People who work or play at a screen for hours with a headset on find that ordinary spectacles hurt. The cushions press the spectacle arms against the head, and the arms let sound leak in. They need non-prescription eyeglasses that filter screen light and leave the ear, and the skin the cushions seal on, free.

The glasses live on a desk beside the computer. They go on and off about ten times a day, by hand, and meet sweat and skin oil. Noses differ, so the fit there must be adjustable. Whatever rests on the skin must be soft and come off by hand for washing. Frames are tried to ISO 12870.

The maker is a small eyewear firm. Its thinnest saw cuts 0.4 mm, and it has no vacuum coating plant.

| Item | Target or limit |
|---|---|
| Yearly volume | 20,000 pairs |
| Mass | 28 g at most |
| Space when not worn, width x depth x height | 165 x 120 x 90 mm at most |
| Heads to fit, width above the ears | 140 to 160 mm |
| Grip on all these heads | 0.8 to 2 N a side |
| Outward pull where they grip, with no lasting bend | 2.5 N a side |
| Looking straight down, cheeks 130 to 150 mm wide | stay on the nose without tipping |
| Clear view for each eye | at least 50 x 38 mm |
| Lens power | within 0.12 dioptre of zero |
| Light | ultraviolet blocked to 400 nm, part of the blue removed, at least 75% of visible light passed |
| Set down on a desk | lenses clear of the desk, rocking 1 mm at most |

The designer's answer:

**Holding on without the ears**

An ordinary arm hooks over the ear, exactly where the cushion seals. Even a thin one lies under the cushion, so it is out. That leaves friction: the glasses must squeeze the head somewhere else. A single pad each side, in front of the ear, is simplest, but the glasses can then pivot about it. I fork each temple instead. A long prong rises to the skull above the ear, and a shorter one drops beside the cheek. The upper contact's lower edge is about 28 mm above the stem, or 43 mm above the middle of the lens, which should pass over the ear.

Grip has to stay between 0.8 and 2 N while head width changes by 20 mm. Suppose the upper tips rest 130 mm apart and press with 1.1 N on a 150 mm head. On a 140 mm head they press with 0.55 N, which is too little. Resting about 79 mm apart, the same grip needs 71 mm of spread, and the force runs only from 1.1 × 61/71 = 0.95 N to 1.1 × 81/71 = 1.25 N. So I want long, soft springs with a lot of inward curve. The upper prong bends in through 29° at a radius of 105 mm.

There is no hinge. The glasses live on a desk, the space limit lets them stay open, and a hinge would put play into the spring.

**Where the spring lives**

The whole path from tip to tip bends: prong, stem, endpiece, brow and bridge. I use spring-hard 301 stainless, which yields at about 1120 MPa, and blank both temples and front from strip. At 20,000 pairs a year the dies pay.

Round wire is the alternative for the prongs. The upper prong is about 2.05 mm wide and 0.61 mm thick where it is worked hardest. At the 2.5 N pull, with a 43 mm lever, it sees 2.5 × 43 × 6 / (2.05 × 0.61²), or about 850 MPa. Wire of equal stiffness is 0.94 mm thick and would see about 1,300 MPa. Harder wire exists, but the fork would then need a joint at its root. Strip gives me the fork in one blank, with the width tapering from about 3 mm at the root to 1.5 mm further out, so the stress stays fairly even. I estimate a peak of 920 MPa in the temple, still to be tested.

Could front and temples be one pressing? They want different thicknesses. The temples should take about two thirds of the spread. Made from the front's 0.91 mm strip they would be (0.91/0.61)³ = 3.3 times as stiff, and the grip on a 150 mm head would rise to about 2 N, with wider heads still to come. A 0.61 mm front fails the other way. I estimate 890 MPa in a 0.91 mm brow that gets no help from the lenses, and thinning it multiplies that by 2.2. So there are two thicknesses and a joint.

**The joint at the corner**

A weld would soften hard strip at its most loaded end. I lap the stem inside the endpiece and use two M1.2 shoulder screws, 7.2 mm apart. Their 1.37 mm shoulders fill 1.4 mm holes in both sheets. If friction slips, the temple can turn 0.06/7.2 rad, or 0.5° either way. Beside the front hole the endpiece keeps 3.4 mm of its 4.8 mm, and sees 2.5 × 76 × 6 / (3.4 × 0.91²) = 405 MPa.

The screws need nuts. A moulded pink ABS block outside the endpiece carries two brass inserts, melted in flush. They bear on the endpiece, so the clamp is all metal and the plastic can't creep out of it. Each screw engages 1.5 mm of thread, six turns. Behind the lap the stem is cranked 3 mm outward, so that the fork clears the face.

**Rims from flat sheet**

Grooved eyewire is the usual way to hold a lens, but it has to be brazed to bridge and endpieces, in the middle of my spring. A pressed sheet rim has no groove, so I put the groove in the lens edge: 0.45 mm deep and 1 mm wide for the 0.91 mm sheet. The rim is crowned to an 88 mm radius, and the lens follows it.

Each rim is sawn through below the endpiece, in front of a bought lock with an M1.4 screw. With the screw out, the rim springs open for the lens. The lock's two barrels shut on each other in a vee, so the 0.4 mm saw cut stays visible as a hairline. The groove floor is 0.02 mm larger all round than the shut rim, which gives a light squeeze. A second, blind slit runs from the opening into each upper corner.

The lenses are polycarbonate with a blue-absorbing dye, injection moulded and hard coated. Each weighs about 2,100 mm² × 2.4 mm × 1.2 g/cm³ = 6 g. Glass would more than double that and put the pair past 28 g. At 2.4 mm thick, the groove leaves lips of 0.6 to 0.7 mm at its floor. A back face concentric with the front would give −0.115 dioptre, nearly the whole allowance, so I flatten it to a radius of 88.3 mm, which brings the power to zero. An anti-reflection stack needs a vacuum coater, so I leave it off.

**What touches the skin**

The nose pads sit on goosenecks of soft 304 wire, 1 mm thick, which pliers can adjust and which stay as bent. Pads and tips are pressed silicone. Their pockets are 0.2 mm thinner than the metal and narrower at the mouth, so they should stretch on by hand, hold, and pull off for washing. One tip outline serves all four places, but the lower tips need several thicknesses.

**Order of assembly**

The locks, screwed shut, and the pad arms are laser welded to the formed front in a jig. Then the slits and splits are sawn. Front and temples are polished and plated in dark chrome. Each rim is sprung open, its lens hooked under the brow, and the rim screw driven. Inserts go into the blocks, a block goes outside each endpiece and a stem inside, and two screws are driven from within. Tips and nose pads go on last.

**Check against the brief**

- Volume: met; dies and moulds suit 20,000 pairs.
- Mass: met, 24 g.
- Space: met, 148 x 107 x 78 mm, blocks and tips included.
- Grip: to be tested. I estimate 0.9 to 1.2 N on heads of 140 to 160 mm. That counts on the lenses stiffening the rims. Without their help it falls to 0.7 to 0.9 N, which misses the 0.8 N limit on the narrowest heads, so the 0.02 mm squeeze matters, and the lens mould must be sized to pressed rims at try-out.
- Pull of 2.5 N: to be tested. The estimates of 920 MPa in the temple and 890 MPa in a brow without the lenses' help are below yield.
- Daily use: to be tested by repeated spreading.
- Looking straight down: missed on narrower faces. Worn, the lower tips stand about 142 to 146 mm apart, so on a 130 mm face they clear the cheeks by up to 8 mm a side. Only the upper tips and nose pads then hold, by friction, and a deep bow can swing the glasses off the nose. Curving the lower prongs further in would cure it, but they would then press on every wearer's cheeks. Instead, the lower tips, so far all of one thickness, must come in several before release, so that each wearer can fill the gap and rest them lightly on the cheek. That costs more tip moulds, and a wear trial has to show how thick they can be before they take grip from the upper tips.
- View: met, an opening of about 55 x 42 mm.
- Lens power: met by the curves, nil.
- Light: to be tested on dyed samples.
- Desk: lenses clear, met; the rims reach 0.6 mm beyond the lens edges. Rocking: to be tested. The glasses stand on both rims and both lower tips, drawn within 0.2 mm of one plane. Joint play can add 0.3 mm a side, and the scatter of the bent prongs comes on top.
- Ears and cushions free: nothing crosses the ear; the seal is to be tested with several headsets.
- Nose fit: met by the soft arms.
- Washing: to be tested. The silicone must come off by hand, yet stay on when the glasses are put on and taken off.
- ISO 12870, sweat included: to be tested.
- Skin oil: to be tested on the blocks with their inserts in and on the clamped lenses, as it can crack stressed ABS and polycarbonate.

design.py (build123d, millimetres) builds the pieces and their assembly, and ends with product, the parts list, where each made piece names the folder of its shop programs. Its other words: joins: how the copies of a body hold; flexible: thin and springy; order: each copy with the way it comes from, and how far; show: about six seconds of the product at work; limbs: a latch, tab or flap that bends as part of its piece; yearly: how many are made in a year; spec: the ratings, loads, sizes and flows of such a product.

FILE: design.py
"""Screen glasses: a pressed sheet front, and two forked spring temples that grip the head."""
from functools import cache
from math import sqrt

from build123d import *


# As worn, x runs to the wearer's left, y back from the bridge, and z up from the line of the stems.
# A course is the middle line of a sheet or wire, in rows of (straight, twist, bend radius, bend angle).
FRONT_T, TEMPLE_T = 0.91, 0.61  # spring strip; the thinner temples take two thirds of the spread
LEAN, LIFT = 3.8, 36.75  # the glasses stand on their rims and lower tips
SQUEEZE = 0.2  # silicone pockets are this much thinner than the metal in them

# Front: the course runs over bridge, crease, rim, corner and endpiece; outlines are (x, z)
BASE_R = 88  # rims and lenses have curve base 6
BRIDGE_TURN, CREASE_TURN, RIM_TURN, SPLAY = 16, -21.5, 41.5, 9.5
BRIDGE_R, CREASE_R, CORNER_R = 9.5, 4.5, 8.5
END_X, END_L, END_W, END_R = 67.8, 17, 4.8, 0.4
CORNER_TURN = 90 - SPLAY - BRIDGE_TURN - CREASE_TURN - RIM_TURN
FRONT_COURSE = [(0, 0, BRIDGE_R, BRIDGE_TURN), (0, 0, CREASE_R, CREASE_TURN), (0, 0, BASE_R, RIM_TURN),
                (0, 0, CORNER_R, CORNER_TURN), (END_L, 0, 0, 0)]
CROWN_Z = -6  # height of the rims' centres of curvature
END_SAG = 0.06  # the crown brings the endpiece this far inward at the height of the stem
EYE = [(38, 5.8), (28, 5.1), (20, 3.6), (13, 1.4), (9, -0.7), (7, -4), (7.6, -8.5), (10, -15), (13.2, -22), (16.8, -27.4), (21.7, -32.3),
       (28.7, -35.4), (37.6, -36.3), (46.6, -35.2), (53.6, -32), (58.6, -26.1), (61.3, -19), (62.5, -10), (62.1, -3), (60.3, 1), (55.6, 3.8), (48, 5.2)]
RIM_W = 1.1
BROW = [(0, 0.7), (4, 1.1), (10, 2.7), (18, 4.8), (28, 6.6), (38, 7.3), (48, 6.7), (56, 5.6), (61.5, 4.4), (65, 3.2)]
CHEEK = [(65.5, -4.4), (65.1, -7.5), (64.6, -10), (63.4, -13), (62.3, -16)]
NOSE = [(17, -28.4), (13.9, -25.8), (10.8, -20.3), (7.9, -14.6), (5.1, -7.3), (3.2, -4.8), (0, -4.1)]
SLIT_X, SLIT_W = 65.2, 0.7
SPLIT_Z, SPLIT_W = -7.5, 0.4  # as wide as the thinnest saw

# Lens: dyed polycarbonate without power, moulded with its groove and hard coated
LENS_AT = (35, -15)
LENS_T = 2.4  # leaves a sound lip on each side of the groove
LENS_INDEX = 1.59
BACK_R = BASE_R - LENS_T / 2 + LENS_T / LENS_INDEX  # the back face cancels the power of the front face
GROOVE_W, GROOVE_DEPTH = 1, 0.45  # the rim lies in this groove
GROOVE_FLARE = 0.2  # its front wall opens by this much, to lead the rim in and to free the mould's slides
LENS_GRIP = 0.02  # the groove's floor is this much larger all round than the shut rim

# Rim lock: a stock closing block for an M1.4 x 0.3 spectacle screw, welded by its flat foot across the split
LOCK_X, LOCK_D, UPPER_BARREL_H, LOWER_BARREL_H = 64.2, 2.2, 2, 1.5
LOCK_VEE = 0.3  # the barrels shut on each other in a vee, which stops the screw and keeps the rim's ends in line
FOOT_W, FOOT_H, FOOT_GAP = 1.6, 1.4, 0.04  # the flat foot bridges the hollow of the rim's back
SAW_PAST = 0.25  # the saw that splits the rim runs this far into the foot
THREAD_D, THREAD_PITCH, LOCK_BORE = 1.4, 0.3, 1.5
RIM_SCREW = dict(d=THREAD_D, length=3.5, shank_d=THREAD_D, shank_l=1, head_d=2, head_h=0.8, head_edge=0.2)

# Temple joint: two M1.2 x 0.25 shoulder screws dowel the stem to the endpiece, and clamp both against brass inserts in the block
BLOCK_L, BLOCK_W, BLOCK_T, BLOCK_CORNER, BLOCK_EDGE, DRAFT = 13, 3.4, 2.9, 1.4, 0.9, 1
INSERT_D, INSERT_L, INSERT_PITCH = 1.8, 1.5, 0.25  # the knurl, 2 over its crests, is drawn plain at half its depth
INSERT_HOLE, INSERT_DEPTH = 1.7, 2.4  # the insert is melted in flush and bears on the endpiece, so no plastic is in the clamp
SCREW_SPACING, SPARE_HOLE = 7.2, 1
SCREW_HOLE, SHANK_PLAY = 1.4, 0.03  # the same in stem and endpiece
TEMPLE_SCREW = dict(d=1.2, length=3.4, shank_d=SCREW_HOLE - SHANK_PLAY, shank_l=1.3,  # the shoulder stops short of the insert
                    head_d=2.6, head_h=1, head_edge=0.8)
SLOT_W, SLOT_DEPTH = 0.4, 0.45

# Temple: the course runs over stem, crank, fork and upper prong; outlines are (back, up) from the middle of the joint
STEM_W, STEM_AHEAD, STEM_BEHIND = 3.6, 8.5, 9.8
CRANK_R, CRANK_FLAT, CRANK_OUT, CRANK_IN = 3.5, 1, 39, 61
FORK_X, FORK_R, FORK_FLAT = 14.3, 1.2, 3.5
PRONG_R, UPPER_TURN, LOWER_TURN, PRONG_FLAT = 105, 29, 9, 14  # each prong has an inward curve of its own
TEMPLE_COURSE = [(STEM_AHEAD + STEM_BEHIND, 0, CRANK_R, -CRANK_OUT), (CRANK_FLAT, 0, CRANK_R, CRANK_IN),
                 (FORK_FLAT, 0, PRONG_R, UPPER_TURN), (PRONG_FLAT, 0, 0, 0)]
LOWER_AT = (17.4, -14.6, -65)  # where the lower prong's course leaves the fork: back, up, slope
LOWER_COURSE = [(CRANK_FLAT, 0, PRONG_R, LOWER_TURN), (PRONG_FLAT, 0, 0, 0)]
UPPER_EDGE = [(18.8, 7.1), (23.3, 12.2), (28.2, 17.3), (33.5, 22.3), (38.2, 26.2), (43.9, 29.5), (49.3, 30.9), (57, 31.9)]
REAR_EDGE = [(59, 30.3), (51.8, 29.7), (46.5, 28.7), (42.1, 27), (38.7, 24.6), (33.1, 19.5), (28.3, 14.4), (23.9, 9.1), (19.7, 3.7),
             (17.5, -1.5), (17.5, -8), (18.4, -14.6), (20.8, -22), (23.7, -27.2)]
LOWER_EDGE = [(21.6, -27.6), (18.8, -22), (16.4, -14.6), (15.1, -8)]
UPPER_TANG = (66.8, 31.5, 0)  # where the upper prong enters its tip: back, up, slope
LOWER_TANG, LOWER_SWEEP = (2.6, 0, 1.8), 20  # the same for the lower prong, from the end of its curve
TANG_W = 2.3
TANG_L, TANG_HEAD = 7.5, 3.2  # a round head keeps the tip on

# Tip: corners are (along, across, radius)
TIP_CORNERS = [(-1, -2.5, 1.7), (10.2, -3.7, 3), (12.7, 2.5, 2), (1, 2.3, 1.7)]
TIP_T, TIP_EDGE = 3.7, 1.6
SEAM_W, SEAM_H = 0.25, 0.1

# Pad arm: a gooseneck of soft wire, ending in the loop that carries the nose pad
WIRE_D, NECK_R, SHOULDER_TURN = 1, 1.5, 76
ARM_AT = (8.7, -15.7)
NECK_COURSE = [(0.6, -22, NECK_R, 86), (1.8, 0, NECK_R, -167), (4.2, 28, WIRE_D, -SHOULDER_TURN)]
LOOP_R, LOOP_L, SHUT_TURN = 1.9, 3.2, 51  # the loop is bent shut from the round wire and not coined flat
LOOP_COURSE = [(0, 0, NECK_R, SHOULDER_TURN), (LOOP_L, 0, LOOP_R, 180), (LOOP_L, 0, NECK_R, SHUT_TURN), (0, 0, WIRE_D, -SHUT_TURN)]
PAD_L, PAD_W, PAD_CORNER, PAD_DROP = 11, 7, 3.2, 1.4
PAD_T, PAD_EDGE = 2.2, 0.8


def walk(place, course):
    """The line of a course that starts along the x of a place, and the place at the end of each row."""
    edges, places = [], []
    for straight, twist, radius, angle in course:
        start = place * Pos(straight, 0) * Rot(X=twist)
        centre = Pos(0, radius if angle > 0 else -radius)
        arc = [start * centre * Rot(Z=turn) * centre.inverse() for turn in (0, angle / 2, angle)]
        if straight:
            edges.append(Edge.make_line(place.position, start.position))
        if angle:
            edges.append(Edge.make_three_point_arc(*(p.position for p in arc)))
        place = arc[-1]
        places.append(place)
    return Wire(edges), places


def opposite(place):
    """The same place on the wearer's right, for a piece that is mirrored in its own XZ plane."""
    plane = Plane(place)
    return Plane(*(Vector(-v.X, v.Y, v.Z) for v in (plane.origin, plane.x_dir, plane.z_dir))).location


def on_rim(x, z, behind=0):
    """The place on the left rim's sphere, or so far behind it, at x and z: its z faces forward, its x up."""
    radius = BASE_R - behind
    point = Vector(x, CENTRE.Y - sqrt(radius**2 - (x - CENTRE.X) ** 2 - (z - CENTRE.Z) ** 2), z)
    return Plane(point, (0, 0, 1), point - CENTRE).location


def on_temple(back, up, slope):
    """A place in the left temple's sheet: its x runs along the prong, its y through the sheet."""
    point = Vector(TEMPLE_LINE.intersect(Plane.YZ.offset(back))[0])
    return Plane(point + (0, 0, up), TEMPLE_LINE.tangent_at(point), (0, 0, 1)).location * Rot(Y=-slope)


FRONT_LINE, FRONT_PLACES = walk(Location(), FRONT_COURSE)
CENTRE = (FRONT_PLACES[1] * Pos(0, BASE_R, CROWN_Z)).position
LENS = on_rim(*LENS_AT)
LOCK = on_rim(LOCK_X, SPLIT_Z, FRONT_T / 2 + FOOT_GAP) * Rot(Y=90) * Pos(FOOT_H, 0)
JOINT = FRONT_PLACES[-1] * Pos(-BLOCK_L / 2, END_SAG)
BLOCK = JOINT * Pos(0, -FRONT_T / 2) * Rot(X=90)
SCREWS = [Pos(way * SCREW_SPACING / 2, 0) for way in (-1, 1)]
TEMPLE = Pos(JOINT.position) * Rot(Z=90)
STEM_INSET = (FRONT_T + TEMPLE_T) / 2
STEM = Rot(Z=-SPLAY) * Pos(0, STEM_INSET)
TEMPLE_LINE, _ = walk(STEM * Pos(-STEM_AHEAD, 0), TEMPLE_COURSE)
LOWER = on_temple(*LOWER_AT)
BRANCH = Plane(LOWER * Plane.YZ.location)
LOWER_LINE, LOWER_PLACES = walk(Location(), LOWER_COURSE)
TANGS = [on_temple(*UPPER_TANG), LOWER * LOWER_PLACES[0] * Pos(LOWER_TANG) * Rot(Y=-LOWER_SWEEP)]
ARM = on_rim(*ARM_AT, FRONT_T / 2) * Rot(Y=90) * Rot(X=90)
ARM_LINE, ARM_PLACES = walk(Location(), NECK_COURSE + LOOP_COURSE)
LOOP = ARM_PLACES[len(NECK_COURSE)] * Pos(LOOP_L / 2, LOOP_R)
ROUND = [k / 72 for k in range(72)]


def grown(curve, grow):
    return [curve @ t + (curve % t).cross(Vector(0, 0, grow)) for t in ROUND]


def ring(points, grow=0):
    """A smooth closed curve through points that run anticlockwise, grown outward."""
    curve = Edge.make_spline([Vector(p) for p in points], periodic=True)
    return ring(grown(curve, grow)) if grow else curve


def sheet_section(line, thickness):
    with BuildSketch() as section:
        trace(line.edges(), line_width=thickness)
    return section.sketch


def crowned(section):
    """A section in plan, swung up and down about the line through both rims' centres of curvature."""
    axis, swing = Axis(CENTRE, (1, 0, 0)), 35
    with BuildPart() as form:
        revolve(section.moved(Pos(Z=CROWN_Z)).rotate(axis, -swing).faces(), axis, 2 * swing)
    return form.part


def front_outline():
    """The left half of the front: brow, endpiece, bridge and rim, with the corner's slit and the rim's split."""
    far = (FRONT_LINE @ 1).X + FRONT_T
    with BuildSketch() as outline:
        with BuildLine():
            brow = Spline(*BROW, (END_X, END_W / 2), tangents=[(1, 0), (1, -0.1)])
            end = Polyline(brow @ 1, (far, END_W / 2), (far, -END_W / 2), (END_X, -END_W / 2))
            cheek = Spline(end @ 1, *CHEEK)
            nose = Spline(*NOSE, tangents=[(-1, 0.6), (-1, 0)])
            Line(cheek @ 1, nose @ 0)
            Line(nose @ 1, brow @ 0)
        make_face()
        make_face(ring(EYE, RIM_W))
        make_face(ring(EYE), mode=Mode.SUBTRACT)
        for x, z, width in (SLIT_X, 0, SLIT_W), (far, SPLIT_Z, SPLIT_W):
            with Locations((x, z)):
                Rectangle(x - LENS_AT[0], width, align=(Align.MAX, Align.CENTER), mode=Mode.SUBTRACT)
    return outline.sketch


@cache
def make_front():
    with BuildPart() as front:
        add(crowned(sheet_section(FRONT_LINE, FRONT_T)))
        with BuildSketch(Plane.XZ):
            add(front_outline())
        extrude(amount=BASE_R, both=True, mode=Mode.INTERSECT)
        fillet(front.faces().sort_by(Axis.Y)[-1].edges().sort_by(SortBy.LENGTH)[:2], END_R)
        with Locations(JOINT * Rot(X=90)), Locations(*SCREWS):
            Cylinder(SCREW_HOLE / 2, 2 * FRONT_T, mode=Mode.SUBTRACT)
        mirror(about=Plane.YZ)
    return front.part


def lens_prism():
    """The rim's opening, grown by the depth of the groove."""
    with BuildPart() as prism:
        with BuildSketch(LENS.inverse() * Plane.XZ.location):
            make_face(ring(EYE, LENS_GRIP + GROOVE_DEPTH))
        extrude(amount=BASE_R / 2, both=True)
    return prism.part


def groove():
    """The room for the rim, drawn on past the lens's edge; its corners are (outward, behind)."""
    back, front, past = GROOVE_W / 2, -GROOVE_W / 2, 1.2
    corners = [(0, back), (0, front), (past * GROOVE_DEPTH, front - past * GROOVE_FLARE), (past * GROOVE_DEPTH, back)]
    eye = ring(EYE)
    rails = [ring([on_rim(p.X, p.Y, behind).position for p in grown(eye, LENS_GRIP + outward)]) for outward, behind in corners]
    return Solid(Shell([Face.make_surface_from_curves(*pair) for pair in zip(rails, rails[1:] + rails)])).moved(LENS.inverse())


@cache
def make_left_lens():
    with BuildPart() as lens:
        with Locations(Pos(Z=-BASE_R) * Rot(Y=90)):
            Sphere(BASE_R + LENS_T / 2)
        with Locations(Pos(Z=-BACK_R - LENS_T / 2) * Rot(Y=90)):
            Sphere(BACK_R, mode=Mode.SUBTRACT)
        add(lens_prism(), mode=Mode.INTERSECT)
        add(groove(), mode=Mode.SUBTRACT)
    return lens.part


def make_right_lens():
    return mirror(make_left_lens(), Plane.XZ)


def temple_outline():
    """The stem and both prongs from the side."""
    tang = [Pos(x, 0, way * TANG_W / 2) for x, way in ((0, 1), (TANG_L, 1), (TANG_L, -1), (0, -1))]
    upper, lower = ([tuple((place * corner).position)[::2] for corner in tang] for place in TANGS)
    ahead = -STEM_AHEAD - TEMPLE_T
    with BuildSketch() as outline:
        with BuildLine():
            stem = Polyline((FORK_X, -STEM_W / 2), (ahead, -STEM_W / 2), (ahead, STEM_W / 2), (FORK_X, STEM_W / 2))
            Spline(stem @ 1, *UPPER_EDGE, upper[0])
            Polyline(upper)
            Spline(upper[-1], *REAR_EDGE, lower[0])
            Polyline(lower)
            Spline(lower[-1], *LOWER_EDGE, stem @ 0)
        make_face()
        fillet(outline.vertices().group_by(Axis.X)[1], FORK_R)
    return outline.sketch


def temple_sheet():
    """The strip as it is cranked and curved, before its outline is cut."""
    with BuildPart() as sheet:
        with BuildSketch():
            add(sheet_section(TEMPLE_LINE, TEMPLE_T))
        extrude(amount=TEMPLE_LINE.length, both=True)
        split(bisect_by=BRANCH, keep=Keep.BOTTOM)
        with BuildSketch(LOWER):
            add(sheet_section(LOWER_LINE, TEMPLE_T))
        extrude(amount=TANG_L, both=True)
    return sheet.part


@cache
def make_left_temple():
    with BuildPart() as temple:
        with BuildSketch(Plane.XZ):
            add(temple_outline())
        extrude(amount=TEMPLE_LINE.length, both=True)
        with Locations(*TANGS), Locations(Pos(TANG_L, 0) * Rot(X=90)):
            Cylinder(TANG_HEAD / 2, TIP_T)
        add(temple_sheet(), mode=Mode.INTERSECT)
        fillet(temple.faces().sort_by(Axis.X)[0].edges().sort_by(SortBy.LENGTH)[:2], END_R)
        with Locations(STEM * Rot(X=90)):
            Cylinder(SPARE_HOLE / 2, 2 * TEMPLE_T, mode=Mode.SUBTRACT)
            with Locations(*SCREWS):
                Cylinder(SCREW_HOLE / 2, 2 * TEMPLE_T, mode=Mode.SUBTRACT)
    return temple.part


def make_right_temple():
    return mirror(make_left_temple(), Plane.XZ)


def tip_pocket():
    # the room for a prong's tang, open through the tip's mouth
    with BuildPart() as pocket:
        with BuildSketch(Plane.XZ):
            Rectangle(2 * TANG_L, TANG_W)
            with Locations((TANG_L, 0)):
                Circle(TANG_HEAD / 2)
        extrude(amount=(TEMPLE_T - SQUEEZE) / 2, both=True)
    return pocket.part


def make_tip():
    with BuildPart() as tip:
        with BuildSketch(Plane.XZ) as outline:
            Polygon(*[(x, y) for x, y, _ in TIP_CORNERS], align=None)
            for x, y, radius in TIP_CORNERS:
                fillet(outline.vertices().sort_by_distance((x, y))[0], radius)
        extrude(amount=TIP_T / 2, both=True)
        fillet(tip.faces().filter_by(Axis.Y).edges(), TIP_EDGE)
        with BuildSketch(Plane.XZ):
            offset(outline.sketch_local, SEAM_H)
        extrude(amount=SEAM_W / 2, both=True)
        add(tip_pocket(), mode=Mode.SUBTRACT)
    return tip.part


def make_block():
    with BuildPart() as block:
        with BuildSketch():
            RectangleRounded(BLOCK_L, BLOCK_W, BLOCK_CORNER)
        extrude(amount=BLOCK_T, taper=DRAFT)
        fillet(block.edges().group_by(Axis.Z)[-1], BLOCK_EDGE)
        with BuildSketch(), Locations(*SCREWS):
            Circle(INSERT_HOLE / 2)
        extrude(amount=INSERT_DEPTH, mode=Mode.SUBTRACT)
    return block.part


def make_insert():
    with BuildPart() as insert:
        with BuildSketch():
            Circle(INSERT_D / 2)
            Circle(TEMPLE_SCREW["d"] / 2, mode=Mode.SUBTRACT)
        extrude(amount=INSERT_L)
    return insert.part


def barrel(end, bore):
    """One half of the rim lock, from the vee up or down to its end."""
    with BuildPart() as half:
        with BuildSketch():
            Circle(LOCK_D / 2)
            Rectangle(FOOT_H, FOOT_W, align=(Align.MAX, Align.CENTER))
            Circle(bore / 2, mode=Mode.SUBTRACT)
        extrude(amount=end, both=True)
        with BuildSketch(Plane.XZ):
            Polygon((-FOOT_H, 0), (0, LOCK_VEE), (FOOT_H, 0), (FOOT_H, end), (-FOOT_H, end), align=None)
        extrude(amount=LOCK_D, both=True, mode=Mode.INTERSECT)
        with Locations((-FOOT_H, 0)):
            Box(2 * SAW_PAST, LOCK_D, SPLIT_W, mode=Mode.SUBTRACT)
    return half.part


def make_upper_barrel():
    return barrel(UPPER_BARREL_H, THREAD_D)


def make_lower_barrel():
    return barrel(-LOWER_BARREL_H, LOCK_BORE)


def make_screw(d, length, shank_d, shank_l, head_d, head_h, head_edge):
    with BuildPart() as screw:
        with BuildSketch():
            Circle(head_d / 2)
        extrude(amount=head_h)
        fillet(screw.edges().sort_by(Axis.Z)[-1], head_edge)
        with BuildSketch(Plane.XY.offset(head_h)):
            Rectangle(2 * head_d, SLOT_W)
        extrude(amount=-SLOT_DEPTH, mode=Mode.SUBTRACT)
        with BuildSketch():
            Circle(d / 2)
        extrude(amount=-length)
        with BuildSketch():
            Circle(shank_d / 2)
        extrude(amount=-shank_l)
    return screw.part


@cache
def make_left_pad_arm():
    with BuildPart() as arm:
        with BuildSketch(Plane.YZ):
            Circle(WIRE_D / 2)
        sweep(path=ARM_LINE)
    return arm.part


def make_right_pad_arm():
    return mirror(make_left_pad_arm(), Plane.XZ)


def pad_pocket():
    # the room for the arm's loop, with a narrower mouth
    with BuildPart() as pocket:
        with BuildSketch():
            SlotCenterToCenter(LOOP_L, 2 * LOOP_R + WIRE_D)
            Rectangle(PAD_L, 2 * LOOP_R, align=(Align.MAX, Align.CENTER))
        extrude(amount=(WIRE_D - SQUEEZE) / 2, both=True)
    return pocket.part


def make_nose_pad():
    with BuildPart() as pad:
        with BuildSketch(), Locations((PAD_DROP, 0)):
            RectangleRounded(PAD_L, PAD_W, PAD_CORNER)
        extrude(amount=PAD_T / 2, both=True)
        fillet(pad.faces().filter_by(Axis.Z).edges(), PAD_EDGE)
        add(pad_pocket(), mode=Mode.SUBTRACT)
    return pad.part


def both_sides(*places):
    """Places on the wearer's left, then the same on the right, as the glasses stand."""
    return [POSE * place for place in (*places, *map(opposite, places))]


POSE = Pos(Z=LIFT) * Rot(X=LEAN)
lenses, temples, arms, pads, locks = map(both_sides, (LENS, TEMPLE, ARM, ARM * LOOP, LOCK))
tips = both_sides(TEMPLE * TANGS[0], TEMPLE * TANGS[1] * Rot(X=180))
blocks = both_sides(BLOCK)
inserts = both_sides(*(BLOCK * screw for screw in SCREWS))
temple_screws = both_sides(*(TEMPLE * STEM * screw * Pos(0, TEMPLE_T / 2) * Rot(X=-90) for screw in SCREWS))
rim_screws = both_sides(LOCK * Pos(Z=-LOWER_BARREL_H) * Rot(X=180))

if __name__ == "__main__":
    tip, block, insert, pad = make_tip(), make_block(), make_insert(), make_nose_pad()
    upper_barrel, lower_barrel = make_upper_barrel(), make_lower_barrel()
    rim_screw, temple_screw = make_screw(**RIM_SCREW), make_screw(**TEMPLE_SCREW)
    assembly = Compound(children=[
        POSE * make_front(),  # Front-1
        lenses[0] * make_left_lens(),  # Left lens-1
        lenses[1] * make_right_lens(),  # Right lens-1
        temples[0] * make_left_temple(),  # Left temple-1
        temples[1] * make_right_temple(),  # Right temple-1
        arms[0] * make_left_pad_arm(),  # Left pad arm-1
        arms[1] * make_right_pad_arm(),  # Right pad arm-1
        *[place * pad for place in pads],  # Nose pad
        *[place * tip for place in tips],  # Tip
        *[place * block for place in blocks],  # Block
        *[place * insert for place in inserts],  # Insert
        *[place * temple_screw for place in temple_screws],  # Temple screw
        *[place * upper_barrel for place in locks],  # Upper barrel
        *[place * lower_barrel for place in locks],  # Lower barrel
        *[place * rim_screw for place in rim_screws],  # Rim screw
    ])


def put(piece, places, way, travel):
    """One step for each copy, which comes from that way of its own place."""
    return [{"put": [f"{piece}-{n}"], "from": (place * Pos(way)).position - place.position, "travel": travel} for n, place in enumerate(places, 1)]


def thread(male, d, pitch, start, end):
    return [{"male": male, "d": d, "pitch": pitch, "from": [0, 0, start], "to": [0, 0, end]}]


def bought_screw(name, sizes, pitch):
    return {"bought": f"{name} with nylon locking patch", "material": "stainless steel 304", "finish": "stainless steel",
            "threads": thread(True, sizes["d"], pitch, -sizes["shank_l"], -sizes["length"])}


GUNMETAL, PINK, TINT = "#726e6b chrome", "#d4236b plastic", "#f5f5e0 clear"
RIM_LOCK = {"bought": "spectacle rim lock, vee cut, tapped M1.4", "material": "stainless steel 304", "finish": GUNMETAL}

# by laser, in a jig; each lock is welded on screwed shut, and the rim is then sawn through in front of its vee
WELDED = [["Left pad arm-1"], ["Right pad arm-1"], ["Upper barrel-1", "Lower barrel-1"], ["Upper barrel-2", "Lower barrel-2"]]
SPREAD, WORN = 32, 27  # degrees that a fork springs out to pass a head 160 wide, and to sit on one 150 wide
FORK_TILT = 10  # the upper prong twists the stem as it bends it, so the fork swings about a line that leans forward
GRIP = 2.5
FORK_ROOT = STEM * Pos(STEM_BEHIND - 1, 0) * Rot(Y=-FORK_TILT)
FORK_BOX = [[FORK_ROOT.position.X, -30, -45], [80, 30, 40]]
left_root, right_root = map(Plane, both_sides(TEMPLE * FORK_ROOT))

product = {
    "name": "Screen glasses with forked temples",
    "yearly": 20000,
    "pieces": {
        "Front": {"folder": "front", "material": "stainless spring steel 301", "finish": GUNMETAL, "flexible": True},
        "Left lens": {"folder": "left_lens", "material": "PC", "finish": TINT},
        "Right lens": {"folder": "right_lens", "material": "PC", "finish": TINT},
        "Left temple": {"folder": "left_temple", "material": "stainless spring steel 301", "finish": GUNMETAL, "flexible": True},
        "Right temple": {"folder": "right_temple", "material": "stainless spring steel 301", "finish": GUNMETAL, "flexible": True},
        "Left pad arm": {"folder": "left_pad_arm", "material": "stainless steel 304", "finish": GUNMETAL},
        "Right pad arm": {"folder": "right_pad_arm", "material": "stainless steel 304", "finish": GUNMETAL},
        "Upper barrel": {**RIM_LOCK, "threads": thread(False, THREAD_D, THREAD_PITCH, LOCK_VEE, UPPER_BARREL_H)},
        "Lower barrel": RIM_LOCK,
        "Nose pad": {"folder": "nose_pad", "material": "silicone", "finish": "clear"},
        "Tip": {"folder": "tip", "material": "silicone", "finish": PINK},
        "Block": {"folder": "block", "material": "ABS", "finish": PINK},
        "Insert": {"bought": "knurled brass heat-set insert M1.2 x 1.5", "material": "brass C360", "finish": "brass",
                   "threads": thread(False, TEMPLE_SCREW["d"], INSERT_PITCH, 0, INSERT_L)},
        "Temple screw": bought_screw("slotted spectacle shoulder screw M1.2 x 3.4", TEMPLE_SCREW, INSERT_PITCH),
        "Rim screw": bought_screw("slotted spectacle screw M1.4 x 3.5", RIM_SCREW, THREAD_PITCH),
    },
    "joins": [
        *[[part, "Front-1", "weld"] for unit in WELDED for part in unit],
        ["Insert-1", "Block-1", "press"], ["Insert-2", "Block-1", "press"], ["Insert-3", "Block-2", "press"], ["Insert-4", "Block-2", "press"],
        ["Left lens-1", "Front-1", "clamp"], ["Right lens-1", "Front-1", "clamp"],
        # tips and pads have no catch that clicks: the silicone stretches over the wider metal and closes behind it
        ["Tip-1", "Left temple-1", "snap"], ["Tip-2", "Left temple-1", "snap"],
        ["Tip-3", "Right temple-1", "snap"], ["Tip-4", "Right temple-1", "snap"],
        ["Nose pad-1", "Left pad arm-1", "snap"], ["Nose pad-2", "Right pad arm-1", "snap"],
    ],
    # a fork has no hinge: upper prong, stem and front all bend along their length and share the spread
    "limbs": [
        {"name": "left fork", "of": "Left temple-1", "box": FORK_BOX, "at": left_root.origin, "axis": -left_root.z_dir, "range": [0, SPREAD], "with": ["Tip-1", "Tip-2"]},
        {"name": "right fork", "of": "Right temple-1", "box": FORK_BOX, "at": right_root.origin, "axis": right_root.z_dir, "range": [0, SPREAD], "with": ["Tip-3", "Tip-4"]},
    ],
    "order": [
        {"put": ["Front-1"]},
        *[{"put": unit, "from": [0, 1, 0], "travel": 30} for unit in WELDED],
        # each rim is sprung open at its split, the lens is hooked under the brow, and the rim is laid into its groove
        {"put": ["Left lens-1", "Right lens-1"], "from": [0, -1, 0], "travel": 20},
        *put("Rim screw", rim_screws, (0, 0, 1), 6),
        {"group": "Nut block-1", "steps": [{"put": ["Block-1"]}, *put("Insert", inserts, (0, 0, -1), 4)[:2]]},
        {"group": "Nut block-2", "steps": [{"put": ["Block-2"]}, *put("Insert", inserts, (0, 0, -1), 4)[2:]]},
        *put("@Nut block", blocks, (0, 0, 1), 5),
        {"put": ["Left temple-1"], "from": [-1, 0, 0], "travel": 10},
        *put("Temple screw", temple_screws, (0, 0, 1), 6)[:2],
        {"put": ["Right temple-1"], "from": [1, 0, 0], "travel": 10},
        *put("Temple screw", temple_screws, (0, 0, 1), 6)[2:],
        *put("Tip", tips, (1, 0, 0), 12),
        *put("Nose pad", pads, (1, 0, 0), 10),
    ],
    "show": [{"move": {"left fork": angle, "right fork": angle}, "seconds": 2} for angle in (SPREAD, WORN, 0)],
    "spec": {"size": [148, 107, 78], "grams": 24,
             "loads": [{"on": "Tip-1", "newtons": GRIP, "way": [1, 0, 0]}, {"on": "Tip-3", "newtons": GRIP, "way": [-1, 0, 0]}]},
}
